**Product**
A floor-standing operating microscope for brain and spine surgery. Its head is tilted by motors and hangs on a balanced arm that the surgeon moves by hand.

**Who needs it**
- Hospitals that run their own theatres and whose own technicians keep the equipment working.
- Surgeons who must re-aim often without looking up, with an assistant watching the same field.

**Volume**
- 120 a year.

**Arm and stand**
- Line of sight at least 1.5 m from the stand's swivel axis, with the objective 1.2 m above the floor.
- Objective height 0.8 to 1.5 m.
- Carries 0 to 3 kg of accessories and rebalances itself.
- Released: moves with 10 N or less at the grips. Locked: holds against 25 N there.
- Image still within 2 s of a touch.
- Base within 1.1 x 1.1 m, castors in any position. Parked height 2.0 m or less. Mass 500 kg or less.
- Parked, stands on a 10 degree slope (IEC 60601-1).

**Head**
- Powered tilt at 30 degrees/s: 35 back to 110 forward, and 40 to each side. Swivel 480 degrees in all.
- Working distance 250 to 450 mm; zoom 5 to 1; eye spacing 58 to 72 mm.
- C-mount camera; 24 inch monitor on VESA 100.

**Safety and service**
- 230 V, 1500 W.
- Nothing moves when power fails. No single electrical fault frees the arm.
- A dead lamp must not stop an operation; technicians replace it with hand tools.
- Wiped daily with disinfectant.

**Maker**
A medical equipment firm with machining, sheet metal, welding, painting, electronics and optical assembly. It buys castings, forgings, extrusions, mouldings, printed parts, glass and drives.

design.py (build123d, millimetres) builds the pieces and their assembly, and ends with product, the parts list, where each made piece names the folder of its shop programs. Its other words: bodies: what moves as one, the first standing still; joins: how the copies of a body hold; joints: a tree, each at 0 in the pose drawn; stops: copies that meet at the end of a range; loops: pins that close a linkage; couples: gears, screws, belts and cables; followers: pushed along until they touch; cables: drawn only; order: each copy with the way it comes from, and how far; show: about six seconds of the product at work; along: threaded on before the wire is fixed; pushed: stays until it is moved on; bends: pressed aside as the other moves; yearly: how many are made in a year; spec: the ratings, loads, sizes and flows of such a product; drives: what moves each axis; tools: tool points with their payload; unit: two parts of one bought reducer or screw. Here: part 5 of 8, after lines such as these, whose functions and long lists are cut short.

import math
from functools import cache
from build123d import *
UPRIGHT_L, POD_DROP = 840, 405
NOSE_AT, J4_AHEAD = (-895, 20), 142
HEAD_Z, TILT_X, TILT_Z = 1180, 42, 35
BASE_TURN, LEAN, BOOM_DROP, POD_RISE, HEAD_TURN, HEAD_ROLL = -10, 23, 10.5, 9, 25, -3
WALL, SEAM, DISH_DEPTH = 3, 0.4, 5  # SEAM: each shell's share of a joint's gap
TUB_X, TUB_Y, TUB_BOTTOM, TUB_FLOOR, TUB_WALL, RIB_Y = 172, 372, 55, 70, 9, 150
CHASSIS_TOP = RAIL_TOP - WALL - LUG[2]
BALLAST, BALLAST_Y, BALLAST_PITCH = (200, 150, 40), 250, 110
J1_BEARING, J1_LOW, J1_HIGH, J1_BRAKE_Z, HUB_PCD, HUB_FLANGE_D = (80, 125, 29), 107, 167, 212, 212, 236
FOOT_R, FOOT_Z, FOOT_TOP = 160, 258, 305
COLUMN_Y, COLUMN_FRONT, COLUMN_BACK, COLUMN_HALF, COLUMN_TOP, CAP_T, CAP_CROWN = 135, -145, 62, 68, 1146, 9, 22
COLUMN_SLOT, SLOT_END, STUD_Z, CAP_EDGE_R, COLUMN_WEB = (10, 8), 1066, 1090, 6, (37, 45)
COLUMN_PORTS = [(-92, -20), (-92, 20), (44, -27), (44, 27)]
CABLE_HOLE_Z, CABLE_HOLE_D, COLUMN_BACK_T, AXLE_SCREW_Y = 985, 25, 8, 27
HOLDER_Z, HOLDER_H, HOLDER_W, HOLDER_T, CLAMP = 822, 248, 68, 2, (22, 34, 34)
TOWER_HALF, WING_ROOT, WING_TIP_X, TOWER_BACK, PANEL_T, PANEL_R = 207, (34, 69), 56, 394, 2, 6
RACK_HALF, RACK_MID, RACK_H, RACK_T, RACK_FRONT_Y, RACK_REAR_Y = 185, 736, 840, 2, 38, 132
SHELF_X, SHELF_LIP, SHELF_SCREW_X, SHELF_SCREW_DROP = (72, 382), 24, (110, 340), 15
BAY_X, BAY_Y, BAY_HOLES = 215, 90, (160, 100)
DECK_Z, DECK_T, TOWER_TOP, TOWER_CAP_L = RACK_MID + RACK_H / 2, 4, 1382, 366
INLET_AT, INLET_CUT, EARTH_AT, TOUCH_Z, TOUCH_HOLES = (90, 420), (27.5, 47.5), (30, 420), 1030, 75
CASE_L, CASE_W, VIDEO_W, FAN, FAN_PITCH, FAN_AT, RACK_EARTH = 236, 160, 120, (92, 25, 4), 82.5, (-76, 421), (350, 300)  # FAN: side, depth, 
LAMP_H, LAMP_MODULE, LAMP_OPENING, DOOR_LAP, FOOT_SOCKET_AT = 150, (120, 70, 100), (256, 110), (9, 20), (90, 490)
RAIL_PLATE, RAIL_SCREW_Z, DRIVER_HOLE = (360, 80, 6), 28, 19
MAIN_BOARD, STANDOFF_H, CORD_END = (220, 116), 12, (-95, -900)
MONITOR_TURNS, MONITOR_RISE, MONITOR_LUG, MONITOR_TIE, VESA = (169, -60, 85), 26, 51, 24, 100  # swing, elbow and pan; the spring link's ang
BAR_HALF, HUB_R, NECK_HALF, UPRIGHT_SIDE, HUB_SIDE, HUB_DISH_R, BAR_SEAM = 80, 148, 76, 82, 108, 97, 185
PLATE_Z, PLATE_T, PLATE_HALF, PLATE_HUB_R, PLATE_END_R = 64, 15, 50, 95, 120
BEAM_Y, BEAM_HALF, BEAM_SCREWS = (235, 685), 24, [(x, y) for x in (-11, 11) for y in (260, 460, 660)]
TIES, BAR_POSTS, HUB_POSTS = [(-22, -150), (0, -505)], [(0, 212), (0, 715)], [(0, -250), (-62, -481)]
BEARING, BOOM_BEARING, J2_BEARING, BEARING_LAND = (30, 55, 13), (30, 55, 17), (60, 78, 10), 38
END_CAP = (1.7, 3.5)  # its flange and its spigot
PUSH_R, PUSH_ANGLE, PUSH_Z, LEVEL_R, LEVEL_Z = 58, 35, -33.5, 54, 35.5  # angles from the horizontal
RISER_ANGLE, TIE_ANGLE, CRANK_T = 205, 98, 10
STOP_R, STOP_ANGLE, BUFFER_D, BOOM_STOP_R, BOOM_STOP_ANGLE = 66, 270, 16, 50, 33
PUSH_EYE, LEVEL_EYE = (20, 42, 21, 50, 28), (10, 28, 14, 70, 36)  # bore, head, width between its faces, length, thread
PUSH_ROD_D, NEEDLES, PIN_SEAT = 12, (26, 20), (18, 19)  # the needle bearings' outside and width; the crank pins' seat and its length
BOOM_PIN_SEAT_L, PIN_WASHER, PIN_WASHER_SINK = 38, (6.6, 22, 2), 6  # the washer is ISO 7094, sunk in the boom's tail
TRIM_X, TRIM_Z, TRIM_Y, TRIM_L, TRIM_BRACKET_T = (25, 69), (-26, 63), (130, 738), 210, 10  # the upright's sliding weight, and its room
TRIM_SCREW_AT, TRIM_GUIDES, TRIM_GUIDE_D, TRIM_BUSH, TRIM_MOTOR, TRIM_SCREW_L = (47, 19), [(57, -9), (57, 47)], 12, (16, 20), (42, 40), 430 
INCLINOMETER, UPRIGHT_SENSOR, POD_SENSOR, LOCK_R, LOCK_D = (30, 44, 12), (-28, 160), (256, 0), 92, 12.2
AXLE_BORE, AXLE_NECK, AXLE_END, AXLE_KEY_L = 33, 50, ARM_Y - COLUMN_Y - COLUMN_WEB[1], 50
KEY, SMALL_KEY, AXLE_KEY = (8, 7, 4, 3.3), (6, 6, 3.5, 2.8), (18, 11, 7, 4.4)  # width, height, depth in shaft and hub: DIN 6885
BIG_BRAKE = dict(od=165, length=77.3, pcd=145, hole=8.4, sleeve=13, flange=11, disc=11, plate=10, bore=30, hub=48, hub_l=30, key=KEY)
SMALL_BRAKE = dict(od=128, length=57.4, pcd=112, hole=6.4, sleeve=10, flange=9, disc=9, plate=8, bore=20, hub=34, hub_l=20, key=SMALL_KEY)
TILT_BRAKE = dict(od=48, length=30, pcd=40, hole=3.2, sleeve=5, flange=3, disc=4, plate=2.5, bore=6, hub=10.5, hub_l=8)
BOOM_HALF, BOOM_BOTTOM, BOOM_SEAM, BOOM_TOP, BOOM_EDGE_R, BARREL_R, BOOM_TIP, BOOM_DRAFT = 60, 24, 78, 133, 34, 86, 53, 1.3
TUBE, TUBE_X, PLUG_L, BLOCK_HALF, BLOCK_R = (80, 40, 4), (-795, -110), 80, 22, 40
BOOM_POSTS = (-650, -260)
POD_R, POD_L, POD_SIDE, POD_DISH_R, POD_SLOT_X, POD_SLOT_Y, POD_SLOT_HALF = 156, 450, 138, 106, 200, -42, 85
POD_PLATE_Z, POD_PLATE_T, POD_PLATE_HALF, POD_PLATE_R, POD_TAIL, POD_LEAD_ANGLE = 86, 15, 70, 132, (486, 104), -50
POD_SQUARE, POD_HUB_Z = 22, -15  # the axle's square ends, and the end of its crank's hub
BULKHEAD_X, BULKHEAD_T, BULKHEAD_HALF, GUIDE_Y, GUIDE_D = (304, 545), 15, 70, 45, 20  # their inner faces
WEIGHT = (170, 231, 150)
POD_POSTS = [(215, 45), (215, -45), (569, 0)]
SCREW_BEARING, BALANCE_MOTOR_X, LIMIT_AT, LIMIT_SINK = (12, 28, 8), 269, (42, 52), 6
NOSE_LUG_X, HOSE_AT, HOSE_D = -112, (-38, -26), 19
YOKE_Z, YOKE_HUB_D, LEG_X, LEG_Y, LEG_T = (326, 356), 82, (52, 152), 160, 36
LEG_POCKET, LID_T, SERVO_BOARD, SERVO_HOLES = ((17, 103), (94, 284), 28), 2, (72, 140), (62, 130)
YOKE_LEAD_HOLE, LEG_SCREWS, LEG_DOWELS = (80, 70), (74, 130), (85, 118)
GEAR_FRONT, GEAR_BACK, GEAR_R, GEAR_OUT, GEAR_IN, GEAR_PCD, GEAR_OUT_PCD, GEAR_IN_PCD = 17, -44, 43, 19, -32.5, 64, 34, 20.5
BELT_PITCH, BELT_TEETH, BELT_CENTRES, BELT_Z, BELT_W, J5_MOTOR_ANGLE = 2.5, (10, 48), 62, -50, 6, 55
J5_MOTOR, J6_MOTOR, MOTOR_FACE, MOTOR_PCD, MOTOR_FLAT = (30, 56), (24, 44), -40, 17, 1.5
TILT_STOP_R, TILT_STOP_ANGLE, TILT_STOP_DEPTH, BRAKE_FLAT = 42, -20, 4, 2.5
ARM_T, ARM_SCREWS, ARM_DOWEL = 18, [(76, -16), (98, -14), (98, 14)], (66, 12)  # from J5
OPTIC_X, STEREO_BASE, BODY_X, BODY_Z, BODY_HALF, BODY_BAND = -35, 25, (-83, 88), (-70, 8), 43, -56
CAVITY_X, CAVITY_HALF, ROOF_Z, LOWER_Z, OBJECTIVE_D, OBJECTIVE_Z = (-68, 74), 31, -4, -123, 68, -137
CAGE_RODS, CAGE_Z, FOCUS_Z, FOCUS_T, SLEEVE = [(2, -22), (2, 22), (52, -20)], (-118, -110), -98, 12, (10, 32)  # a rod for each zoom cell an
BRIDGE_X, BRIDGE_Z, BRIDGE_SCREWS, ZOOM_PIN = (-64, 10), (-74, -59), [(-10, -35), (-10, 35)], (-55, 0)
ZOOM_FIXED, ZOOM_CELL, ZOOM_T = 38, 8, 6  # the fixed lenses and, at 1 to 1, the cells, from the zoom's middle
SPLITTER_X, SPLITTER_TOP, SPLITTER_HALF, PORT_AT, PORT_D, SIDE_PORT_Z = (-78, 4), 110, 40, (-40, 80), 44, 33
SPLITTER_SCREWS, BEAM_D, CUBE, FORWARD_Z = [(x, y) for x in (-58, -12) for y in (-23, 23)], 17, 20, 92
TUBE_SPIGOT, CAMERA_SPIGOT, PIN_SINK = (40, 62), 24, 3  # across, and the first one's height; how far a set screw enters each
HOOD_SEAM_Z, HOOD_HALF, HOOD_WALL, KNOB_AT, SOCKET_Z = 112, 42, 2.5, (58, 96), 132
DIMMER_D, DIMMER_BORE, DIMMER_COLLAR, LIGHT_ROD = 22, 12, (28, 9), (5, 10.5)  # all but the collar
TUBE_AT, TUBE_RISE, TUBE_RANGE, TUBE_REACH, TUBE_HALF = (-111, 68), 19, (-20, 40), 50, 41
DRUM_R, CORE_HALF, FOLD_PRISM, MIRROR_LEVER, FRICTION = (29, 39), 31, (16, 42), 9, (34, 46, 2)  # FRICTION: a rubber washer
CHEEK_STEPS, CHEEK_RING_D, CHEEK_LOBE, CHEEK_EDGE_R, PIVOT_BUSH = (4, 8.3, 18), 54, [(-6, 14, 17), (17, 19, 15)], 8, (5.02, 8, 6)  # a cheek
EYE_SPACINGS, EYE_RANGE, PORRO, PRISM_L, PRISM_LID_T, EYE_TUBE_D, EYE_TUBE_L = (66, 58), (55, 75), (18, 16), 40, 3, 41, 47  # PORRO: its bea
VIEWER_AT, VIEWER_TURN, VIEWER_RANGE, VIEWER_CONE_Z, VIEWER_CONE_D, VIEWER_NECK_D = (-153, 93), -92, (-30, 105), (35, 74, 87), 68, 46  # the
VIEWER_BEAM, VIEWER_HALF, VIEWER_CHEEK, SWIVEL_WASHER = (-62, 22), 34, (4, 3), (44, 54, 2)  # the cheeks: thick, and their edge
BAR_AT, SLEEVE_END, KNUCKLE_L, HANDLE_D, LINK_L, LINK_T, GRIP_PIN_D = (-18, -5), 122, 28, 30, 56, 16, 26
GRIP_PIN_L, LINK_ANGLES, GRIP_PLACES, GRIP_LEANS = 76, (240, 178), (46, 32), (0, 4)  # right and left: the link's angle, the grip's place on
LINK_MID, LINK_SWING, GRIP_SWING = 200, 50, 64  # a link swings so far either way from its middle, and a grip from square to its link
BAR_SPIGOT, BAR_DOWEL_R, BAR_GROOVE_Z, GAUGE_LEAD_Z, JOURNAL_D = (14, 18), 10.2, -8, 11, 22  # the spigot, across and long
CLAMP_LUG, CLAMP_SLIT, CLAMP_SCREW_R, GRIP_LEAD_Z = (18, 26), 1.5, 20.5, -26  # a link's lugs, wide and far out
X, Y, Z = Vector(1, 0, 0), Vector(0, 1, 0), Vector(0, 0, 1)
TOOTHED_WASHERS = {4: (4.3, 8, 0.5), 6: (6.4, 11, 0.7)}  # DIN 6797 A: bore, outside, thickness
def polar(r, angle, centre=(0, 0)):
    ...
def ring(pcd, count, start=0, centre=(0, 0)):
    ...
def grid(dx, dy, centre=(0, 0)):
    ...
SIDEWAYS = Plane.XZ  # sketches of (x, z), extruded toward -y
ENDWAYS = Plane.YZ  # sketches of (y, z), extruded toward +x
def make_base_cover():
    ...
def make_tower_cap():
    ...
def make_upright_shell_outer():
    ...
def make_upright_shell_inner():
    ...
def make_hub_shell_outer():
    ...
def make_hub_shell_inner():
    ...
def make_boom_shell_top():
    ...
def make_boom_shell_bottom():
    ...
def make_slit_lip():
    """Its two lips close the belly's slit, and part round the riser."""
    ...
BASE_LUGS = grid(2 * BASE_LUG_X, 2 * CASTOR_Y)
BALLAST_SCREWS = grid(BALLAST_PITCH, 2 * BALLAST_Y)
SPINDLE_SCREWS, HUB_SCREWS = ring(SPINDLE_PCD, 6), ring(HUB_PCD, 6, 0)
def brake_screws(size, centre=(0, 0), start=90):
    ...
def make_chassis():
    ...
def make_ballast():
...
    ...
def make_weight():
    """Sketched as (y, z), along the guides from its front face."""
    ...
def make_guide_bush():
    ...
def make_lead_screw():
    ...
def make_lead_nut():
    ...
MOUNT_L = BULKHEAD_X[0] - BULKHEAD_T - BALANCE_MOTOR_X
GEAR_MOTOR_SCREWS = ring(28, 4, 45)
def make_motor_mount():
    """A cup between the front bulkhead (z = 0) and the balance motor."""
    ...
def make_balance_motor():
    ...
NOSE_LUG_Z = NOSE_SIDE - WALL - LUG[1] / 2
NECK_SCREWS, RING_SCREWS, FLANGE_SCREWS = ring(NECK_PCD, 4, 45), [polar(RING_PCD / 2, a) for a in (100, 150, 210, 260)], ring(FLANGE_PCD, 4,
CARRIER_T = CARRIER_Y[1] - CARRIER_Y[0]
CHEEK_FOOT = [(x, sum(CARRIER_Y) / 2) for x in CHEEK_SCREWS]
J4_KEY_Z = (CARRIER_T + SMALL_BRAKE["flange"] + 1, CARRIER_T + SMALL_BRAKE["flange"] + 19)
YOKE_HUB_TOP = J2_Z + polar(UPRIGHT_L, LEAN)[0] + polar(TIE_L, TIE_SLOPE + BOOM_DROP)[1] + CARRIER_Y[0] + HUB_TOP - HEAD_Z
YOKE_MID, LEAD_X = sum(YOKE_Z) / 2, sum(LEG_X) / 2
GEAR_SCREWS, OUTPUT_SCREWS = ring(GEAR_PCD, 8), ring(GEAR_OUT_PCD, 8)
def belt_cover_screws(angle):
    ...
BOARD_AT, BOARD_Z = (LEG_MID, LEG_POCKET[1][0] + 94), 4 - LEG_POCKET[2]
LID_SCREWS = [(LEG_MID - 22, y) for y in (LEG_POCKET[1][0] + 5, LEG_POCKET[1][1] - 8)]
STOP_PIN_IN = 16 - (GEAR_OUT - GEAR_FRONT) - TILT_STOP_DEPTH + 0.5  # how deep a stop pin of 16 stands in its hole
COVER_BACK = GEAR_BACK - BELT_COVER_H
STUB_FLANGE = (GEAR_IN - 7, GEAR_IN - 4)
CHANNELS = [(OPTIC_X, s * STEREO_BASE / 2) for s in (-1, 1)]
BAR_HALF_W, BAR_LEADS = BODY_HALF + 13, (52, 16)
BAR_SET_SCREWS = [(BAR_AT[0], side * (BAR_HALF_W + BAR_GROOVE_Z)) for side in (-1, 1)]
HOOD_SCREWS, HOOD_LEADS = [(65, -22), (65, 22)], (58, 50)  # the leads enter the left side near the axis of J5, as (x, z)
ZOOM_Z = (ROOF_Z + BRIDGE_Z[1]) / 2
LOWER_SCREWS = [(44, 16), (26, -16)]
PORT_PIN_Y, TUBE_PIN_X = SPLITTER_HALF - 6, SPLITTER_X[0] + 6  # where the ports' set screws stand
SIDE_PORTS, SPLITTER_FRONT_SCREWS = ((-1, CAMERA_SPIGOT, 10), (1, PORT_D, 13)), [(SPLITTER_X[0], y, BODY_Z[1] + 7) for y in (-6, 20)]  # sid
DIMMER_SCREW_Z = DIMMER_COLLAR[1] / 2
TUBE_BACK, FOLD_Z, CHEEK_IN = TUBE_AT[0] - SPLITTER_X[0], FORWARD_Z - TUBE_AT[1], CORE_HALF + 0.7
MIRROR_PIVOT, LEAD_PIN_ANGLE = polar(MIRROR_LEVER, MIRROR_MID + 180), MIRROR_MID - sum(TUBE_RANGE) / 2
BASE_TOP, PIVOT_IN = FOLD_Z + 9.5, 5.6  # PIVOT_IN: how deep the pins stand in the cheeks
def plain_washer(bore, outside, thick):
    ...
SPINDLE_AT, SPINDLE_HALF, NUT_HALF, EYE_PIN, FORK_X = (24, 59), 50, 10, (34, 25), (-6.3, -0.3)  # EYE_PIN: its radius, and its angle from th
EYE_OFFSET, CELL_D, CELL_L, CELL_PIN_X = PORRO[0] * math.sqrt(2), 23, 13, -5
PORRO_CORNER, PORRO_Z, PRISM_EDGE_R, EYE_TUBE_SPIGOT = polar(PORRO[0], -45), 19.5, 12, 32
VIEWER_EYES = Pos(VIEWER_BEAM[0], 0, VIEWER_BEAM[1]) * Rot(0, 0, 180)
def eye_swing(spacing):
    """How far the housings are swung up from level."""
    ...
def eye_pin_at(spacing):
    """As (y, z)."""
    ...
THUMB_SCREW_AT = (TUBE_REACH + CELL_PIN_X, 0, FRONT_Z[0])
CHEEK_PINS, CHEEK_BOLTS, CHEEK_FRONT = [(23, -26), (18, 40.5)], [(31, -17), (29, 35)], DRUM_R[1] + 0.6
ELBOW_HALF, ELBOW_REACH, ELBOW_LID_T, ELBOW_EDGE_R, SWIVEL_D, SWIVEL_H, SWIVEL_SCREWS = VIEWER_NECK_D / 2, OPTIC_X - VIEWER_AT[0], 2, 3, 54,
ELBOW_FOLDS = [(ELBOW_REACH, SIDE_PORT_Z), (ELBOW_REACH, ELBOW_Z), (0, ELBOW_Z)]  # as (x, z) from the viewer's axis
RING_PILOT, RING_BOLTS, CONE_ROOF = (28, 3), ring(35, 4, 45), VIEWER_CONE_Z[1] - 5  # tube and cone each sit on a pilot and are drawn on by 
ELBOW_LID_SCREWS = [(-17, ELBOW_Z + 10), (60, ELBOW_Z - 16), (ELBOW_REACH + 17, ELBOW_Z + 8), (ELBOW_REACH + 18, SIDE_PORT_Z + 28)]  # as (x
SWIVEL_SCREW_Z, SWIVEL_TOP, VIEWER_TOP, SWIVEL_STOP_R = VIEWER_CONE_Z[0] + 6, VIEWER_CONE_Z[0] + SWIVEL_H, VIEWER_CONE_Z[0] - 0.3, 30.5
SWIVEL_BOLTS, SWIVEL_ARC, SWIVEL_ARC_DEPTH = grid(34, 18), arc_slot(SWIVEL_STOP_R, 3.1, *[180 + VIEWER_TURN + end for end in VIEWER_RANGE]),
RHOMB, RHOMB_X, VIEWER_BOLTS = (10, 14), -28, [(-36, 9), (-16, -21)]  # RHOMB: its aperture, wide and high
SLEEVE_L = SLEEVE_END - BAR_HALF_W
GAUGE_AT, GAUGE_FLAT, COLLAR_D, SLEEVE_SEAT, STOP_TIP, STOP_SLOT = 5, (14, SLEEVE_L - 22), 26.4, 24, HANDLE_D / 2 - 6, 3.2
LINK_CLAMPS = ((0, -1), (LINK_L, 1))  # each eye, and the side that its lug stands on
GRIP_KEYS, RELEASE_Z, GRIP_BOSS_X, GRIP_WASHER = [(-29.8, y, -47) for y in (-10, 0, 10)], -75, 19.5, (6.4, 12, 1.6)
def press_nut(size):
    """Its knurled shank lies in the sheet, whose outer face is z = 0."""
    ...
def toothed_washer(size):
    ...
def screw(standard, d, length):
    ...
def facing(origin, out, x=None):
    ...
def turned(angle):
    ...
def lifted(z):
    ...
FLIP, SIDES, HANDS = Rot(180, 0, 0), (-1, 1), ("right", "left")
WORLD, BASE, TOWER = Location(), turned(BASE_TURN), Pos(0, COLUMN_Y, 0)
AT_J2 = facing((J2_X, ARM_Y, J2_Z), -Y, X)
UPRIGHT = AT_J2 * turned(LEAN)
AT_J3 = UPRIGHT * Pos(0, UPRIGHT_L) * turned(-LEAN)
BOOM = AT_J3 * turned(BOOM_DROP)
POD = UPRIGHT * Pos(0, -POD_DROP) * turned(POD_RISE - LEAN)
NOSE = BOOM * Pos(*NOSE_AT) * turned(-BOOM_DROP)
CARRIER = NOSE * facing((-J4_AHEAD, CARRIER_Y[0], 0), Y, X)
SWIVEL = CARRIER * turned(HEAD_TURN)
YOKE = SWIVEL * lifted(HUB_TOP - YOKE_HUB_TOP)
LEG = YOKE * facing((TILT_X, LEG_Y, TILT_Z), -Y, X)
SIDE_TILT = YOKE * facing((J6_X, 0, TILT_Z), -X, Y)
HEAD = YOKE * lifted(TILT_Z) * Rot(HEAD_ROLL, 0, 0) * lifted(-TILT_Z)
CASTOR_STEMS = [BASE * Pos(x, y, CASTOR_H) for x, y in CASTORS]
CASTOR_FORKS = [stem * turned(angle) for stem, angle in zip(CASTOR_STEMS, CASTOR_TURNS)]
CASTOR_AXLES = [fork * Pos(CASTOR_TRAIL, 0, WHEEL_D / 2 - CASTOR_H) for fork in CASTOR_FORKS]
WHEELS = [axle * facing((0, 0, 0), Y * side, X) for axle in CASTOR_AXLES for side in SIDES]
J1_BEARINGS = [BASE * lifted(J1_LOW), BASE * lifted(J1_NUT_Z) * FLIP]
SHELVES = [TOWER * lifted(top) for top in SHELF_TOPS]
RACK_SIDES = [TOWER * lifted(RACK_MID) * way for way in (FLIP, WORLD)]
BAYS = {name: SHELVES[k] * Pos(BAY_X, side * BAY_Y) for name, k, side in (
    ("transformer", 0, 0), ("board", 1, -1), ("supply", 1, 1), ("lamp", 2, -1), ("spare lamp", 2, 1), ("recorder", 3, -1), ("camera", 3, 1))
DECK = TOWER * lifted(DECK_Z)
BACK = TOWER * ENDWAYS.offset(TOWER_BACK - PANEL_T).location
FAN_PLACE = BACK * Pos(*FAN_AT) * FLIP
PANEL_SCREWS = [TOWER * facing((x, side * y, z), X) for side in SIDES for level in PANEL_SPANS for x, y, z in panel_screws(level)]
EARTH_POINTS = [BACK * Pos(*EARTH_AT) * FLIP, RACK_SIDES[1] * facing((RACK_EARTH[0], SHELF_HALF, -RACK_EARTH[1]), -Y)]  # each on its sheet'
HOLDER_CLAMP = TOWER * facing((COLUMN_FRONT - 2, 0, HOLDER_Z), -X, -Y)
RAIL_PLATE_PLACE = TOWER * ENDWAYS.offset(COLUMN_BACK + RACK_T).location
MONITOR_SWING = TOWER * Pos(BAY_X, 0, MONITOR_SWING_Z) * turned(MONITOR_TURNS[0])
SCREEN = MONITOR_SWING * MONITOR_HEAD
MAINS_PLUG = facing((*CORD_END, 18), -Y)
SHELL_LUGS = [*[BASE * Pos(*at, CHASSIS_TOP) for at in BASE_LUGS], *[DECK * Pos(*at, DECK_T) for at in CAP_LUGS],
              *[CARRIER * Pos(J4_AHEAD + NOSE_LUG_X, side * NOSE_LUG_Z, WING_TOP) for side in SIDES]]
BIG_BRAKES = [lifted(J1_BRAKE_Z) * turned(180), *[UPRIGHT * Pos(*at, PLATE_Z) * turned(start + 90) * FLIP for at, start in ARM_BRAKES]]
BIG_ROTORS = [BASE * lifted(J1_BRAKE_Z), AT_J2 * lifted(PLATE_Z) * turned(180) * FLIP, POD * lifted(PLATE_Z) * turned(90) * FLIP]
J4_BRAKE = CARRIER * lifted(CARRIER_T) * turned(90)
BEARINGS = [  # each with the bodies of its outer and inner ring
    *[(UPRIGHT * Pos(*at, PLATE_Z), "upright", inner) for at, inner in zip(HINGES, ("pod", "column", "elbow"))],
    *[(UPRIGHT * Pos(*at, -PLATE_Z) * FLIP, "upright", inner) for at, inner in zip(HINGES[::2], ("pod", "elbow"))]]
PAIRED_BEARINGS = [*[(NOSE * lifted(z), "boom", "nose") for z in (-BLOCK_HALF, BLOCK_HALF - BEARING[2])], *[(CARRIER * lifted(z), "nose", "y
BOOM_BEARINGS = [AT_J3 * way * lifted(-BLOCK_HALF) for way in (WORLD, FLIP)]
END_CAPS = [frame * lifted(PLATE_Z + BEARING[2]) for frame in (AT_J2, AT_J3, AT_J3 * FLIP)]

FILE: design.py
TRIM_BRACKETS = [UPRIGHT * SIDEWAYS.offset(-y).location for y in TRIM_BRACKET_Y]
TRIM = UPRIGHT * SIDEWAYS.offset(-TRIM_Y[0] - TRIM_TRAVEL).location
TRIM_DRIVE = TRIM_BRACKETS[0] * Pos(*TRIM_SCREW_AT)
INCLINOMETERS = [UPRIGHT * Pos(*UPRIGHT_SENSOR, PLATE_Z) * FLIP, POD * Pos(*POD_SENSOR, -POD_PLATE_Z)]
PUSH_ROD = UPRIGHT * Pos(*polar(PUSH_R, PUSH_ANGLE - LEAN, HINGES[0]), PUSH_Z) * turned(90)
RISER_ROD = AT_J2 * Pos(*polar(LEVEL_R, RISER_ANGLE), -LEVEL_Z) * turned(90 + LEAN)
TIE_ROD = AT_J3 * Pos(*polar(LEVEL_R, TIE_ANGLE), LEVEL_Z) * turned(TIE_SLOPE + BOOM_DROP)
PUSH_EYES = [PUSH_ROD, PUSH_ROD * Pos(UPRIGHT_L + POD_DROP, 0) * turned(180)]
BOOM_PIN_WASHER = BOOM * Pos(*BOOM_PIN_AT, BLOCK_HALF - PIN_WASHER_SINK)
LEVEL_EYES = [eye for rod, length in ((RISER_ROD, UPRIGHT_L), (TIE_ROD, TIE_L)) for eye in (rod, rod * Pos(length, 0) * turned(180))]
BUFFERS = [AT_J2 * Pos(*polar(STOP_R, STOP_ANGLE), 1 - PLATE_OUT), POD * Pos(*polar(STOP_R, POD_STOP_ANGLE - POD_RISE), 1 - PLATE_OUT), BOOM * Pos(*BOOM_STOP, -CRANK_Z - CRANK_T - 0.5)]
CABLE_CLAMPS = [UPRIGHT * SIDEWAYS.offset(-y).location for y in (BEAM_Y[0] + 10, BEAM_Y[1])]
BULKHEADS = [POD * facing((x, 0, 0), X * way, Y) for x, way in zip(BULKHEAD_X, (1, -1))]
SLIDE = BULKHEADS[0] * lifted(WEIGHT_TRAVEL)
MOTOR_MOUNT = BULKHEADS[0] * lifted(-BULKHEAD_T)
AXLE_ENDS = [frame * facing((0, 0, side * z), Z * side) for frame, z in ((POD, POD_AXLE_END), (NOSE, CRANK_Z + CRANK_T)) for side in SIDES]


def keyed(frame, d, angle, span, key=KEY):
    return frame * facing((*polar(d / 2 - key[2], angle), sum(span) / 2), (*polar(1, angle), 0), Z)


LONG_KEYS = [keyed(BASE, 30, 90, J1_KEY_Z), keyed(AT_J2, 30, 90, BRAKE_HUB_Z), keyed(POD, 30, 0, BRAKE_HUB_Z)]
SHORT_KEYS = [keyed(AT_J3, 30, TIE_ANGLE, CRANK_KEY_Z), keyed(AT_J3, 30, RISER_ANGLE, [-z for z in CRANK_KEY_Z])]

GEARS = [LEG, SIDE_TILT]
DRIVES = [LEG * turned(J5_MOTOR_ANGLE), SIDE_TILT]
MOTORS = [drive * Pos(BELT_CENTRES, 0, MOTOR_FACE) for drive in DRIVES]
TILT_BRAKES = [drive * lifted(COVER_BACK) * FLIP for drive in DRIVES]
STOP_PINS = [LEG * Pos(*polar(TILT_STOP_R, TILT_STOP_ANGLE), GEAR_OUT + STOP_PIN_IN - 16), HEAD * facing((BODY_X[1] - STOP_PIN_IN, 0, TILT_Z - TILT_STOP_R), X)]
YOKE_DOWELS = [*[YOKE * facing((x, LEG_Y - 10, YOKE_MID - 3), Y) for x in LEG_DOWELS], LEG * Pos(*ARM_DOWEL, GEAR_OUT + ARM_T - 10)]
CRANK_DOWELS = [AT_J2 * facing((*polar(AXLE_BORE / 2 + 1, angle), CRANK_DOWEL_Z), (*polar(1, angle), 0)) for angle in CRANK_DOWEL_ANGLES]
ZOOMS, FOCUS = [HEAD * lifted(ZOOM_Z) * way * lifted(ZOOM_CELL) for way in (WORLD, FLIP)], HEAD * lifted(FOCUS_Z)
SLEEVES = [*[cell * Pos(*CAGE_RODS[0], ZOOM_T / 2 - SLEEVE[1]) for cell in ZOOMS], FOCUS * Pos(*CAGE_RODS[2])]
SPARE_PORT = HEAD * facing((PORT_AT[0], -SPLITTER_HALF, PORT_AT[1]), -Y, X)
CAMERA_PORT, VIEWER_PORT = (HEAD * facing((OPTIC_X, side * SPLITTER_HALF, SIDE_PORT_Z), Y * side, X) for side in SIDES)
TILT_BASE = HEAD * Pos(TUBE_AT[0], 0, TUBE_AT[1]) * turned(180)
TILT_SIDE = TILT_BASE * SIDEWAYS.location
TILT_TUBE = TILT_BASE * Rot(0, -TUBE_RISE, 0)
MIRROR_CARRIER = TILT_SIDE * Pos(*MIRROR_PIVOT) * turned(TUBE_RISE / 2 - 45)
TUBE_SIDE = TILT_SIDE * turned(TUBE_RISE)
DIMMER = HEAD * facing((KNOB_AT[0], -HOOD_HALF, KNOB_AT[1]), -Y, X)
LEAD_PIN = TUBE_SIDE * Pos(*polar(MIRROR_LEVER, LEAD_PIN_ANGLE), CHEEK_IN + PIVOT_IN - 16)
VIEWER = HEAD * Pos(*VIEWER_AT)
VIEWER_BODY = VIEWER * turned(VIEWER_TURN)
BINOCULARS = [TILT_TUBE * Pos(TUBE_REACH, 0), VIEWER_BODY * VIEWER_EYES]
EYES = [(eyes, spacing, side) for eyes, spacing in zip(BINOCULARS, EYE_SPACINGS) for side in SIDES]
PRISMS = [eyes * ENDWAYS.location * Pos(side * STEREO_BASE / 2, 0) * turned(90 + side * (eye_swing(spacing) - 90)) for eyes, spacing, side in EYES]
PRISM_LIDS = [prism * lifted(PRISM_L - PRISM_LID_T / 2) * way for prism, way in zip(PRISMS, (FLIP, WORLD) * 2)]
PORROS = [prism * Pos(x + PORRO_CORNER[0] / 2, side * PORRO_CORNER[1] / 2, PORRO_Z) * turned(side * angle) * way
          for prism, side in zip(PRISMS, SIDES * 2) for x, angle, way in ((EYE_OFFSET / 2, 45, FLIP), (0, -45, WORLD))]
EYE_TUBES = [prism * Pos(EYE_OFFSET, 0, PRISM_L) for prism in PRISMS]
EYE_PINS = [prism * Pos(*polar(EYE_PIN[0], side * EYE_PIN[1]), -6) for prism, side in zip(PRISMS, SIDES * 2)]
EYE_FORKS = [eyes * Pos(SPINDLE_AT[0], side * eye_pin_at(spacing)[0], SPINDLE_AT[1]) for eyes, spacing, side in EYES]
EYE_SPINDLES = [eyes * facing((SPINDLE_AT[0], 0, SPINDLE_AT[1]), Y, X) for eyes in BINOCULARS]
KNOBS = [DIMMER * lifted(DIMMER_COLLAR[1] + 0.3), *[spindle * facing((0, 0, side * SPINDLE_HALF), Z * side) for spindle in EYE_SPINDLES for side in SIDES]]
THUMB_SCREW = TILT_TUBE * facing(THUMB_SCREW_AT, -Z)
FRICTION_WASHERS = [TILT_SIDE * way * lifted(CORE_HALF - 1) for way in (FLIP, WORLD)]
VIEWER_SIDE = VIEWER_BODY * SIDEWAYS.location
SMALL_DOWELS = [*[TILT_SIDE * Pos(*MIRROR_PIVOT) * way * lifted(CORE_HALF - 12) for way in (FLIP, WORLD)], *EYE_PINS,
                *[TUBE_SIDE * Pos(*at) * way * lifted(CHEEK_IN - 8) for way in (FLIP, WORLD) for at in CHEEK_PINS]]
DRAG_SCREWS = [*[eyes * facing((SPINDLE_AT[0] + 8, 0, SPINDLE_AT[1]), X) for eyes in BINOCULARS], DIMMER * facing((0, 1 - DIMMER_BORE / 2 - 5, DIMMER_SCREW_Z), -Y)]
TUBE_PIVOTS = [TILT_SIDE * way * lifted(CHEEK_IN + PIVOT_IN - 12) for way in (FLIP, WORLD)]


def fold(frame, at, comes, goes):
    """The place of a prism that turns a beam there."""
    return frame * facing(at, comes, -goes)


PENTAPRISMS = [*[fold(HEAD, (*at, FORWARD_Z), Z, -X) for at in CHANNELS], fold(VIEWER, (ELBOW_REACH, 0, SIDE_PORT_Z), Y, Z)]
ELBOW_PRISMS = [fold(VIEWER, (x, 0, z), *ways) for (x, z), ways in zip(ELBOW_FOLDS[1:], ((Z, -X), (-X, -Z)))] + [fold(VIEWER_BODY, (0, 0, VIEWER_BEAM[1]), -Z, -X)]
BARS = [HEAD * facing((BAR_AT[0], side * BAR_HALF_W, BAR_AT[1]), Y * side, X) * turned(-side * LINK_MID) for side in SIDES]
GRIP_LINKS = [bar * lifted(SLEEVE_L) * turned(side * (LINK_MID - angle)) for bar, side, angle in zip(BARS, SIDES, LINK_ANGLES)]
CLAMP_HEADS = [link * facing((x + CLAMP_LUG[0] / 2, side * CLAMP_SCREW_R, LINK_T / 2), X) for link in GRIP_LINKS for x, side in LINK_CLAMPS]
LINK_PINS = [link * facing((x + end * STOP_TIP, 0, LINK_T / 2), X * end) for link in GRIP_LINKS for (x, _), end in zip(LINK_CLAMPS, SIDES)]
LINK_EYES = [link * Pos(LINK_L, 0, LINK_T) for link in GRIP_LINKS]
GRIPS = [Location((eye * lifted(place)).position, HEAD.orientation) * Rot(0, -lean, 0) for eye, place, lean in zip(LINK_EYES, GRIP_PLACES, GRIP_LEANS)]
GRIP_PINS = [grip * facing((0, -side * place, 0), Y * side, X) for grip, side, place in zip(GRIPS, SIDES, GRIP_PLACES)]

# ---- Screws, by what they fasten: the body, the size, and where the heads bear ----
CAP, BUTTON, GRUB, FLAT, SHOULDER = "ISO4762", "ISO7380", "ISO4026", "ISO10642", "ISO7379"


def seats(frame, points, z, out=Z):
    return [frame * facing((x, y, z), out) for x, y in points]


def spots(frame, points, out):
    return [frame * facing(p, out) for p in points]


POSTS = {"upright": seats(UPRIGHT, BAR_POSTS + HUB_POSTS, -PLATE_Z), "boom": spots(BOOM, [(x, BOOM_TOP - WALL - TUBE[2], 0) for x in BOOM_POSTS], -Y), "pod": seats(POD, POD_POSTS, -POD_PLATE_Z)}
DOOR_WASHERS = seats(BACK, DOOR_SCREWS, 2 * PANEL_T)


def shelf_screws(shelf):
    return [shelf * facing((x, side * RACK_HALF, -SHELF_SCREW_DROP), Y * side) for side in SIDES for x in SHELF_SCREW_X]


SCREWS = {
    "ballast": ("base", CAP, 10, 55, seats(BASE, BALLAST_SCREWS, TUB_FLOOR + BALLAST[2])),
    "base cover": ("base", CAP, 5, 40, seats(BASE, BASE_LUGS, CHASSIS_TOP - 25, -Z)),
    "spindle": ("base", CAP, 10, 35, seats(BASE, SPINDLE_SCREWS, TUB_BOTTOM + 11, -Z)),
    "J1 brake": ("column", CAP, 8, 90, seats(BIG_BRAKES[0], brake_screws(BIG_BRAKE), BIG_BRAKE["length"])),
    "hub": ("column", CAP, 8, 30, seats(WORLD, HUB_SCREWS, FOOT_Z - 16, -Z)),
    "column": ("column", CAP, 10, 45, seats(TOWER, COLUMN_PORTS, FOOT_Z + 27, -Z)),
    "holder": ("column", CAP, 5, 30, seats(HOLDER_CLAMP, [(0, -8), (0, 8)], CLAMP[0] - 9)),
    "axle": ("column", CAP, 8, 80, spots(TOWER, AXLE_SCREWS, X)),
    "rack": ("column", CAP, 6, 10, spots(TOWER * Pos(RACK_T, 0), RACK_SCREWS, X)),
    "rail plate": ("column", FLAT, 6, 16, seats(RAIL_PLATE_PLACE, RAIL_PLATE_SCREWS, RAIL_PLATE[2])),
    "push rail": ("column", FLAT, 8, 30, spots(TOWER * Pos(RACK_T + RAIL_PLATE[2], 0), PUSH_RAIL_ENDS, X)),
    "lamp door": ("column", BUTTON, 4, 10, [place * lifted(TOOTHED_WASHERS[4][2]) for place in DOOR_WASHERS]),
    "shelves": ("column", BUTTON, 5, 8, [place for shelf in SHELVES for place in shelf_screws(shelf)]),
    **{bay: ("column", BUTTON, 4, 6 if bay == "board" else 10, seats(place, grid(*(MIDDLE_PATTERN if bay == "transformer" else BAY_HOLES)), -RACK_T, -Z)) for bay, place in BAYS.items()},
    "main board": ("column", BUTTON, 4, 6, seats(BAYS["board"], grid(*BAY_HOLES), STANDOFF_H + 1.6)),
    "deck": ("column", BUTTON, 4, 6, seats(DECK, OUTER_HOLES, -RACK_T, -Z)),
    "monitor post": ("column", BUTTON, 4, 16, seats(DECK, MIDDLE_HOLES, -RACK_T, -Z)),
    "tower cap": ("column", BUTTON, 5, 20, seats(DECK, CAP_LUGS, 0, -Z)),
    "panels": ("column", BUTTON, 4, 8, [place * lifted(TOOTHED_WASHERS[4][2]) for place in PANEL_SCREWS]),
    "rack earth": ("column", BUTTON, 6, 16, [EARTH_POINTS[1] * FLIP * lifted(RACK_T)]),
    "fan": ("column", BUTTON, 4, 12, seats(BACK, FAN_SCREWS, PANEL_T)),
    "back panel": ("column", BUTTON, 4, 8, seats(BACK, BACK_SCREWS, PANEL_T)),
    "touch panel": ("column", BUTTON, 4, 10, seats(BACK, TOUCH_SCREWS, 0, -Z)),
    "monitor": ("screen", BUTTON, 4, 10, seats(SCREEN, grid(VESA, VESA), -4, -Z)),
    "arm brakes": ("upright", CAP, 8, 90, [place for brake in BIG_BRAKES[1:] for place in seats(brake, brake_screws(BIG_BRAKE), BIG_BRAKE["length"])]),
    **{f"{name} beam": ("upright", CAP, 6, 16, seats(UPRIGHT, BEAM_SCREWS, side * (PLATE_OUT - 7), Z * side)) for name, side in zip(("inner", "outer"), SIDES)},
    **{f"{name} ties": ("upright", CAP, 8, 20, seats(UPRIGHT, TIES, side * (PLATE_OUT - 9), Z * side)) for name, side in zip(("inner", "outer"), SIDES)},
    "upright shells": ("upright", BUTTON, 5, 30, seats(UPRIGHT, BAR_POSTS + HUB_POSTS, -UPRIGHT_SIDE, -Z)),
    "J2 cap": ("column", FLAT, 8, 20, [END_CAPS[0] * lifted(END_CAP[0])]),
    **{f"{name} elbow cap": ("elbow", FLAT, 8, 20, [cap * lifted(END_CAP[0])]) for name, cap in zip(("outer", "inner"), END_CAPS[1:])},
    "trim brackets": ("upright", CAP, 5, 20, seats(UPRIGHT, TRIM_BRACKET_SCREWS, PLATE_OUT - 6)),
    "trim motor": ("upright", CAP, 3, 10, seats(TRIM_BRACKETS[0], TRIM_MOTOR_SCREWS, 4 - TRIM_BRACKET_T, -Z)),
    "trim nut": ("trim", CAP, 3, 10, seats(TRIM, TRIM_NUT_SCREWS, 3.5 - TRIM_NUT_SINK)),
    **{f"{body} sensor": (body, CAP, 4, 12, seats(place, sensor_screws(), 4)) for body, place in zip(("upright", "pod"), INCLINOMETERS)},
    **{name: (body, BUTTON, 10, 25, [eye * way * lifted(LEVEL_EYE[2] / 2)]) for eye, (name, body, way) in zip(LEVEL_EYES, (
        ("fixed pin", "column", WORLD), ("riser pin", "elbow", WORLD), ("tie pin", "elbow", FLIP), ("nose pin", "nose", FLIP)))},
    "plugs": ("boom", CAP, 8, 25, seats(BOOM, [(end + way * x, y) for end, way in zip(TUBE_X, (1, -1)) for x, y in PLUG_SCREWS], -TUBE[1] / 2, -Z)),
    "boom pin": ("boom", BUTTON, 6, 16, [BOOM_PIN_WASHER * lifted(PIN_WASHER[2])]),
    "boom shells": ("boom", BUTTON, 5, 20, spots(BOOM, [(x, BOOM_TOP, 0) for x in BOOM_POSTS], Y)),
    **{f"{name} bulkheads": ("pod", CAP, 8, 30, seats(POD, BULKHEAD_SCREWS, side * POD_AXLE_END, Z * side)) for name, side in zip(("inner", "outer"), SIDES)},
    "pod axle": ("pod", CAP, 10, 20, [end * lifted(4) for end in AXLE_ENDS[:2]]),
    "pod shells": ("pod", CAP, 5, 65, seats(POD, POD_POSTS, -POD_SIDE, -Z)),
    "motor mount": ("pod", CAP, 5, 30, seats(MOTOR_MOUNT, MOUNT_SCREWS, -MOUNT_L, -Z)),
    "balance motor": ("pod", CAP, 3, 8, seats(MOTOR_MOUNT, GEAR_MOTOR_SCREWS, 4 - MOUNT_L)),
    "lead nut": ("weight", CAP, 4, 16, seats(SLIDE, NUT_SCREWS, 5, -Z)),
    "nose axle": ("nose", CAP, 10, 20, [end * lifted(4) for end in AXLE_ENDS[2:]]),
    "cheeks": ("nose", SHOULDER, 6, 20, [place for side in SIDES for place in seats(NOSE, CHEEK_FOOT, side * (CRANK_Z + CRANK_T), Z * side)]),
    "neck": ("nose", CAP, 6, 20, seats(CARRIER, NECK_SCREWS, CARRIER_T - 6.5)),
    "J4 brake": ("nose", CAP, 6, 70, seats(J4_BRAKE, brake_screws(SMALL_BRAKE), SMALL_BRAKE["length"])),
    "ring rail": ("nose", CAP, 5, 25, seats(CARRIER, RING_SCREWS, -14, -Z)),
    "nose shells": ("nose", BUTTON, 5, 20, seats(CARRIER, [(J4_AHEAD + NOSE_LUG_X, side * NOSE_LUG_Z) for side in SIDES], CARRIER_T - 4, -Z)),
    "flange": ("yoke", CAP, 6, 25, seats(YOKE, FLANGE_SCREWS, YOKE_HUB_TOP - 15, -Z)),
    "leg": ("yoke", CAP, 8, 35, spots(YOKE, [(x, LEG_Y + LEG_T - 16, YOKE_MID - 3) for x in LEG_SCREWS], Y)),
    "servo board": ("yoke", CAP, 3, 6, seats(LEG, grid(*SERVO_HOLES, BOARD_AT), BOARD_Z + 1.6)),
    "lid": ("yoke", BUTTON, 3, 8, seats(LEG, LID_SCREWS, 0)),
    **{f"{axis} {name}": (body, CAP, d, length, places) for axis, body, gear, drive, motor in zip(("J5", "J6"), ("yoke", "inner arm"), GEARS, DRIVES, MOTORS) for name, d, length, places in (
        ("gear", 3, 14, seats(gear, GEAR_SCREWS, 7)), ("motor", 2, 8, seats(motor, ring(MOTOR_PCD, 2), GEAR_BACK - MOTOR_FACE, -Z)),
        ("cover", 3, 12, seats(drive, belt_cover_screws(0), GEAR_BACK - 5, -Z)))},
    **{f"{axis} pulley": (f"{axis} input", CAP, 3, 10, seats(gear, ring(GEAR_IN_PCD, 3), STUB_FLANGE[0], -Z)) for axis, gear in zip(("J5", "J6"), GEARS)},
    **{f"{axis} brake": (body, CAP, 3, 35, seats(brake, brake_screws(TILT_BRAKE), TILT_BRAKE["length"])) for axis, body, brake in zip(("J5", "J6"), ("yoke", "inner arm"), TILT_BRAKES)},
    "J5 output": ("inner arm", CAP, 3, 12, seats(LEG, OUTPUT_SCREWS, GEAR_OUT + ARM_T - 10)),
    "inner arm": ("inner arm", CAP, 6, 25, seats(LEG, ARM_SCREWS, GEAR_OUT + 7, -Z)),
    "J6 output": ("head", CAP, 3, 14, spots(HEAD, [(BODY_X[1] - 10, y, TILT_Z + z) for y, z in OUTPUT_SCREWS], -X)),
    "splitter": ("head", CAP, 4, 16, seats(HEAD, SPLITTER_SCREWS, ROOF_Z + 4.5, -Z)),
    "hood": ("head", CAP, 4, 16, seats(HEAD, HOOD_SCREWS, ROOF_Z + 4.5, -Z)),
    "cage": ("head", CAP, 3, 10, seats(HEAD, CAGE_RODS, CAGE_Z[0] + 4, -Z)),
    "lower cover": ("head", BUTTON, 3, 12, seats(HEAD, LOWER_SCREWS, LOWER_Z, -Z)),
    "bridge": ("head", CAP, 3, 10, seats(HEAD, BRIDGE_SCREWS, BRIDGE_Z[0], -Z)),
    "splitter front": ("head", CAP, 3, 6, spots(HEAD, SPLITTER_FRONT_SCREWS, -X)),
    "port cap": ("head", GRUB, 4, 8, spots(HEAD, [(PORT_AT[0], -PORT_PIN_Y, PORT_AT[1] + PORT_D / 2 - 1.5 + 8)], Z)),
    "side ports": ("head", GRUB, 4, 16, spots(HEAD, [(OPTIC_X - d / 2 + PIN_SINK - 16, side * PORT_PIN_Y, SIDE_PORT_Z) for side, d, _ in SIDE_PORTS], -X)),
    "binocular": ("head", GRUB, 4, 16, spots(HEAD, [(TUBE_PIN_X, PIN_SINK - TUBE_SPIGOT[0] / 2 - 16, TUBE_SPIGOT[1])], -Y)),
    "swivel": ("head", GRUB, 4, 8, [VIEWER * turned(angle) * facing((SWIVEL_D / 2 - PIN_SINK + 8.3, 0, SWIVEL_SCREW_Z), X) for angle in SWIVEL_SCREWS]),
    "viewer tube": ("head", CAP, 3, 16, spots(VIEWER, [(ELBOW_REACH + a, -CUBE / 2 - 4, SIDE_PORT_Z + b) for a, b in RING_BOLTS], Y)),
    "viewer cone": ("head", CAP, 3, 25, seats(VIEWER, RING_BOLTS, CONE_ROOF, -Z)),
    "elbow lid": ("head", BUTTON, 3, 8, spots(VIEWER, [(x, ELBOW_HALF, z) for x, z in ELBOW_LID_SCREWS], Y)),

    "swivel ring": ("viewer", CAP, 3, 10, seats(VIEWER_BODY, SWIVEL_BOLTS, VIEWER_TOP + 5)),
    "viewer cheeks": ("viewer", BUTTON, 3, 8, [place for side in SIDES for place in seats(VIEWER_SIDE, VIEWER_BOLTS, side * (VIEWER_HALF + VIEWER_CHEEK[0] - 2), Z * side)]),
    "binocular cheeks": ("tube", BUTTON, 3, 10, [place for side in SIDES for place in seats(TUBE_SIDE, CHEEK_BOLTS, side * (CHEEK_IN + CHEEK_STEPS[0]), Z * side)]),
    "right clamps": ("right handle", CAP, 5, 16, CLAMP_HEADS[:2]),
    "left clamp": ("left handle", CAP, 5, 16, CLAMP_HEADS[3:]),
    "bars": ("head", GRUB, 4, 6, spots(HEAD, [(x, y, BAR_AT[1] + BAR_SPIGOT[0] / 2 - 1 + 6) for x, y in BAR_SET_SCREWS], Z)),
    **{f"{hand} grip": (f"{hand} grip", BUTTON, 6, 20, [grip * facing((GRIP_BOSS_X + GRIP_WASHER[2], 0, 0), X)]) for hand, grip in zip(HANDS, GRIPS)},
}
SCREW_NAMES = {CAP: "Cap screw", BUTTON: "Button screw", GRUB: "Set screw", FLAT: "Countersunk screw", SHOULDER: "Shoulder screw"}


def screws_of(*size):
    return [place * screw(*size) for row in SCREWS.values() if row[1:4] == size for place in row[4]]


def screws(*uses):
    """The names of the screws that fasten these."""
    names, count = [], {}
    for use, (_, standard, d, length, places) in SCREWS.items():
        kind = f"{SCREW_NAMES[standard]} M{d}x{length}"
        count[kind] = count.get(kind, 0) + len(places)
        names += [f"{kind}-{count[kind] - k}" for k in range(len(places))][::-1] * (use in uses)
    return names


def each(places, piece):
    return [place * piece for place in places]


if __name__ == "__main__":
    assembly = Compound(children=[
        BASE * make_chassis(),  # Chassis-1
        *each([BASE * Pos(0, side * BALLAST_Y, TUB_FLOOR) for side in SIDES], make_ballast()),  # Ballast
        BASE * make_base_cover(),  # Base cover-1
        *each(SHELL_LUGS, make_shell_lug()),  # Shell lug
        *each(CASTOR_STEMS, make_castor_stem()),  # Castor stem
        *each(CASTOR_FORKS, make_castor_housing()),  # Castor housing
        *each(WHEELS[::2], make_castor_wheels()),  # Castor wheels
        *each(WHEELS, make_castor_wheel_cap()),  # Wheel cap
        *each(CASTOR_AXLES, make_castor_pedal()),  # Castor pedal
        BASE * make_j1_spindle(),  # J1 spindle-1
        WORLD * make_j1_hub(),  # J1 hub-1
        *each(J1_BEARINGS, bearing_ring(J1_BEARING, True, 6)),  # J1 bearing cone
        *each(J1_BEARINGS, bearing_ring(J1_BEARING, False, 6)),  # J1 bearing cup
        BASE * lifted(J1_NUT_Z) * lock_nut(75, 98, 14),  # J1 lock nut-1
        *each(BIG_BRAKES, brake_body(BIG_BRAKE)),  # Brake body
        *each(BIG_ROTORS, brake_rotor(BIG_BRAKE)),  # Brake rotor
        WORLD * make_foot(),  # Foot-1
        TOWER * make_column(),  # Column-1
        TOWER * make_column_cap(),  # Column cap-1
        TOWER * make_slot_end(),  # Slot end-1
        TOWER * facing((COLUMN_FRONT, 0, STUD_Z), -X) * make_column_stud(),  # Column stud-1
        TOWER * make_slot_strip(),  # Slot strip-1
        TOWER * make_foot_switch_holder(),  # Foot switch holder-1
        HOLDER_CLAMP * make_holder_clamp(),  # Holder clamp-1
        TOWER * make_push_rail(),  # Push rail-1
        RAIL_PLATE_PLACE * make_rail_plate(),  # Rail plate-1
        *each(RACK_SIDES, make_rack_side()),  # Rack side
        *each([nut for side in RACK_SIDES for nut in spots(side, RACK_NUTS, X)] + seats(BACK, DOOR_SCREWS, PANEL_T), press_nut(4)),  # Press nut M4
        *each(SHELVES, make_shelf()),  # Shelf
        *each([head * lifted(-RACK_T) for shelf in SHELVES for head in shelf_screws(shelf)], press_nut(5)),  # Press nut M5
        TOWER * make_panel_lower_near(),  # Lower near panel-1
        TOWER * make_panel_lower_far(),  # Lower far panel-1
        TOWER * make_panel_upper_near(),  # Upper near panel-1
        TOWER * make_panel_upper_far(),  # Upper far panel-1
        BACK * make_back_panel(),  # Back panel-1
        BACK * lifted(PANEL_T) * make_lamp_door(),  # Lamp door-1
        BACK * Pos(*FOOT_SOCKET_AT, PANEL_T) * make_foot_switch_socket(),  # Foot switch socket-1
        BACK * Pos(*FOOT_SOCKET_AT) * FLIP * hex_nut(16, 19, 3),  # Socket nut-1
        DECK * make_tower_deck(),  # Tower deck-1
        DECK * Pos(DECK_LEADS) * grommet(DECK_HOLE_D, 15, DECK_T),  # Grommet-1
        *each(spots(TOWER, CABLE_HOLES, X), grommet(CABLE_HOLE_D, 22, COLUMN_BACK_T)),  # Column grommet
        *each([TOWER * facing((BAY_X, 0, 0), Y * side, X * -side) for side in SIDES], make_tower_cap()),  # Tower cap
        BAYS["transformer"] * make_isolation_transformer(),  # Transformer-1
        BAYS["supply"] * appliance(CASE_L, 127, 41, 36),  # Power supply-1
        BAYS["recorder"] * appliance(CASE_L, VIDEO_W, 90, 60),  # Recorder-1
        BAYS["camera"] * appliance(CASE_L, VIDEO_W, 66),  # Camera controller-1
        *each([BAYS["lamp"], BAYS["spare lamp"]], make_xenon_source()),  # Xenon source
        *each([BAYS["lamp"], BAYS["spare lamp"]], make_lamp_module()),  # Lamp module
        *each(seats(BAYS["board"], grid(*BAY_HOLES), 0), make_standoff()),  # Standoff
        BAYS["board"] * lifted(STANDOFF_H) * make_main_board(),  # Main board-1
        BACK * Pos(*INLET_AT, PANEL_T) * make_mains_inlet(),  # Mains inlet-1
        BACK * Pos(*INLET_AT, PANEL_T) * make_mains_connector(),  # Mains connector-1
        MAINS_PLUG * make_mains_plug(),  # Mains plug-1
        BACK * Pos(*EARTH_AT, PANEL_T) * make_earth_stud(),  # Earth stud-1
        *each(EARTH_POINTS, toothed_washer(6)),  # Toothed washer M6
        *each([place * lifted(TOOTHED_WASHERS[6][2] + z) for z in (0, 5.2) for place in EARTH_POINTS], hex_nut(6, 10, 5.2)),  # Nut M6
        *each(PANEL_SCREWS + DOOR_WASHERS, toothed_washer(4)),  # Toothed washer M4
        FAN_PLACE * make_fan_frame(),  # Fan frame-1
        FAN_PLACE * make_fan_rotor(),  # Fan rotor-1
        *each(seats(BACK, FAN_SCREWS, -FAN[2], -Z), hex_nut(4, 7, 5)),  # Locking nut M4
        BACK * Pos(0, TOUCH_Z, PANEL_T) * make_touch_panel(),  # Touch panel-1
        DECK * Pos(BAY_X, 0, DECK_T) * make_monitor_post(),  # Monitor post-1
        MONITOR_SWING * make_monitor_swing_link(),  # Monitor swing link-1
        MONITOR_SWING * MONITOR_ELBOW * make_monitor_elbow(),  # Monitor elbow-1
        MONITOR_SWING * MONITOR_LIFT * make_monitor_spring_link(),  # Monitor spring link-1
        MONITOR_SWING * MONITOR_TIE_ROD * make_monitor_tie_rod(),  # Monitor tie rod-1
        MONITOR_SWING * MONITOR_WRIST * make_monitor_wrist(),  # Monitor wrist-1
        MONITOR_SWING * MONITOR_PAN * make_monitor_pan_head(),  # Monitor pan head-1
        MONITOR_SWING * MONITOR_TILT * make_monitor_plate(),  # Monitor plate-1
        SCREEN * make_monitor_case(),  # Monitor case-1
        SCREEN * make_monitor_screen(),  # Monitor screen-1
        AT_J2 * make_axle_boss(),  # Axle boss-1
        AT_J2 * make_j2_axle(),  # J2 axle-1
        AT_J2 * make_fixed_crank(),  # Fixed crank-1
        UPRIGHT * make_upright_plate_outer(),  # Outer upright plate-1
        UPRIGHT * make_upright_plate_inner(),  # Inner upright plate-1
        UPRIGHT * make_upright_beam(),  # Upright beam-1
        *each(CABLE_CLAMPS, make_cable_clamp()),  # Cable clamp
        *each(seats(UPRIGHT, TIES, 0), make_tie_bar()),  # Tie bar
        *each(TRIM_BRACKETS, make_trim_bracket()),  # Trim bracket
        *each(seats(TRIM_BRACKETS[1], TRIM_GUIDES, -TRIM_BRACKET_T), dowel(TRIM_GUIDE_D, TRIM_Y[1] - TRIM_Y[0] + 2 * TRIM_BRACKET_T)),  # Trim shaft
        TRIM * make_trim_weight(),  # Trim weight-1
        *each([place for z in (-TRIM_BUSH[1], -TRIM_L) for place in seats(TRIM, TRIM_GUIDES, z)], make_trim_bush()),  # Trim bush
        TRIM_DRIVE * make_trim_motor(),  # Trim motor-1
        TRIM_DRIVE * make_trim_screw(),  # Trim screw-1
        TRIM * Pos(*TRIM_SCREW_AT, -TRIM_NUT_SINK) * make_trim_nut(),  # Trim nut-1
        *each(INCLINOMETERS, make_inclinometer()),  # Inclinometer
        *each(POSTS["upright"], make_upright_post()),  # Upright post
        UPRIGHT * make_upright_shell_outer(),  # Outer upright shell-1
        UPRIGHT * make_upright_shell_inner(),  # Inner upright shell-1
        UPRIGHT * make_hub_shell_outer(),  # Outer hub shell-1
        UPRIGHT * make_hub_shell_inner(),  # Inner hub shell-1
        *each([row[0] for row in BEARINGS], bearing_ring(BEARING, False)),  # Bearing outer ring
        *each([row[0] for row in BEARINGS], bearing_ring(BEARING, True)),  # Bearing inner ring
        *each([row[0] for row in PAIRED_BEARINGS], bearing_ring(BEARING, False)),  # Paired bearing outer ring
        *each([row[0] for row in PAIRED_BEARINGS], bearing_ring(BEARING, True)),  # Paired bearing inner ring
        *each(BOOM_BEARINGS, bearing_ring(BOOM_BEARING, False, 3)),  # Boom bearing cup
        *each(BOOM_BEARINGS, bearing_ring(BOOM_BEARING, True, 3)),  # Boom bearing cone
        AT_J3 * lifted(BOOM_BEARING[2] - BLOCK_HALF) * make_boom_bearing_spacer(),  # Boom bearing spacer-1
        NOSE * lifted(BEARING[2] - BLOCK_HALF) * make_nose_bearing_spacer(),  # Nose bearing spacer-1
        *each([frame * lifted(PLATE_Z - BIG_BRAKE["flange"]) for frame in (AT_J2, POD)], make_brake_spacer()),  # Brake spacer
        POD * lifted(POD_HUB_Z) * make_crank_spacer(),  # Crank spacer-1
        *each(END_CAPS, make_end_cap()),  # End cap
        UPRIGHT * lifted(-PLATE_Z) * FLIP * bearing_ring(J2_BEARING, False),  # J2 bearing outer ring-1
        UPRIGHT * lifted(-PLATE_Z) * FLIP * bearing_ring(J2_BEARING, True),  # J2 bearing inner ring-1
        *each(LONG_KEYS, parallel_key(28)),  # Key 8x7x28
        *each(SHORT_KEYS, parallel_key(18)),  # Key 8x7x18
        keyed(POD, 30, 0, POD_CRANK_KEY_Z) * parallel_key(45),  # Key 8x7x45-1
        keyed(AT_J2, AXLE_NECK, 270, FIXED_CRANK_Z) * parallel_key(14),  # Key 8x7x14-1
        keyed(AT_J2, J2_BEARING[0], 180, AXLE_KEY_Z, AXLE_KEY) * parallel_key(AXLE_KEY_L, AXLE_KEY),  # Key 18x11x50-1
        keyed(SWIVEL, 20, 90, J4_KEY_Z, SMALL_KEY) * parallel_key(18, SMALL_KEY),  # Key 6x6x18-1
        *each(BUFFERS, make_buffer()),  # Buffer
        *each(BUFFERS[:2], dowel(10, 30)),  # Dowel 10x30
        BUFFERS[2] * dowel(10, 60),  # Dowel 10x60-1
        AT_J3 * make_elbow_shaft(),  # Elbow shaft-1
        *each([AT_J3 * turned(TIE_ANGLE), AT_J3 * turned(RISER_ANGLE) * FLIP], make_level_crank()),  # Level crank
        *each([hinge * way for hinge in (AT_J3, NOSE) for way in (FLIP, WORLD)], make_hinge_spacer()),  # Hinge spacer
        PUSH_ROD * ENDWAYS.location * make_push_rod(),  # Push rod-1
        RISER_ROD * ENDWAYS.location * make_riser_rod(),  # Riser rod-1
        TIE_ROD * ENDWAYS.location * make_tie_rod(),  # Tie rod-1
        *each(PUSH_EYES, make_push_eye()),  # Push eye
        *each(PUSH_EYES, make_needle_bearing()),  # Needle bearing
        PUSH_EYES[0] * lifted(-PUSH_EYE[2] / 2) * make_crank_pin(),  # Crank pin-1
        PUSH_EYES[1] * FLIP * lifted(-PUSH_EYE[2] / 2) * make_boom_pin(),  # Boom pin-1
        BOOM_PIN_WASHER * plain_washer(*PIN_WASHER),  # Large washer M6-1
        *each(LEVEL_EYES, rod_eye(LEVEL_EYE)),  # Rod end M10
        *each(LEVEL_EYES, rod_eye_ring(LEVEL_EYE)),  # Rod end ring 10
        *each(PUSH_EYES, jam_nut(PUSH_ROD_D, PUSH_EYE[3])),  # Jam nut M12
        *each(LEVEL_EYES, jam_nut(10, rod_start(LEVEL_EYE) - JAM_NUTS[10][1])),  # Jam nut M10
        BOOM * make_boom_tube(),  # Boom tube-1
        BOOM * make_boom_tail(),  # Boom tail-1
        BOOM * make_boom_head(),  # Boom head-1
        *each(POSTS["boom"], make_boom_post()),  # Boom post
        BOOM * make_boom_shell_top(),  # Top boom shell-1
        BOOM * make_boom_shell_bottom(),  # Bottom boom shell-1
        BOOM * make_slit_lip(),  # Slit lip-1
        POD * make_pod_axle(),  # Pod axle-1
        POD * make_pod_crank(),  # Pod crank-1
        *each([POD * FLIP, POD], make_pod_collar()),  # Pod collar
        *each(AXLE_ENDS, make_axle_washer()),  # Axle washer
        POD * lifted(POD_PLATE_Z) * make_pod_plate_outer(),  # Outer pod plate-1
        POD * lifted(-POD_AXLE_END) * make_pod_plate_inner(),  # Inner pod plate-1
        *each(BULKHEADS, make_bulkhead()),  # Bulkhead
        *each(seats(BULKHEADS[0], GUIDES, 0), make_guide_shaft()),  # Guide shaft
        SLIDE * make_weight(),  # Counterweight-1
        *each([place for z in (0, WEIGHT[0] - 25) for place in seats(SLIDE, GUIDES, z)], make_guide_bush()),  # Guide bush
        BULKHEADS[0] * make_lead_screw(),  # Lead screw-1
        SLIDE * make_lead_nut(),  # Lead nut-1
        *each([wall * FLIP for wall in BULKHEADS], bearing_ring(SCREW_BEARING, False, split=17.4)),  # Screw bearing outer ring
        *each([wall * FLIP for wall in BULKHEADS], bearing_ring(SCREW_BEARING, True, split=17.3)),  # Screw bearing inner ring
        MOTOR_MOUNT * make_motor_mount(),  # Motor mount-1
        MOTOR_MOUNT * lifted(-MOUNT_L) * make_balance_motor(),  # Balance motor-1
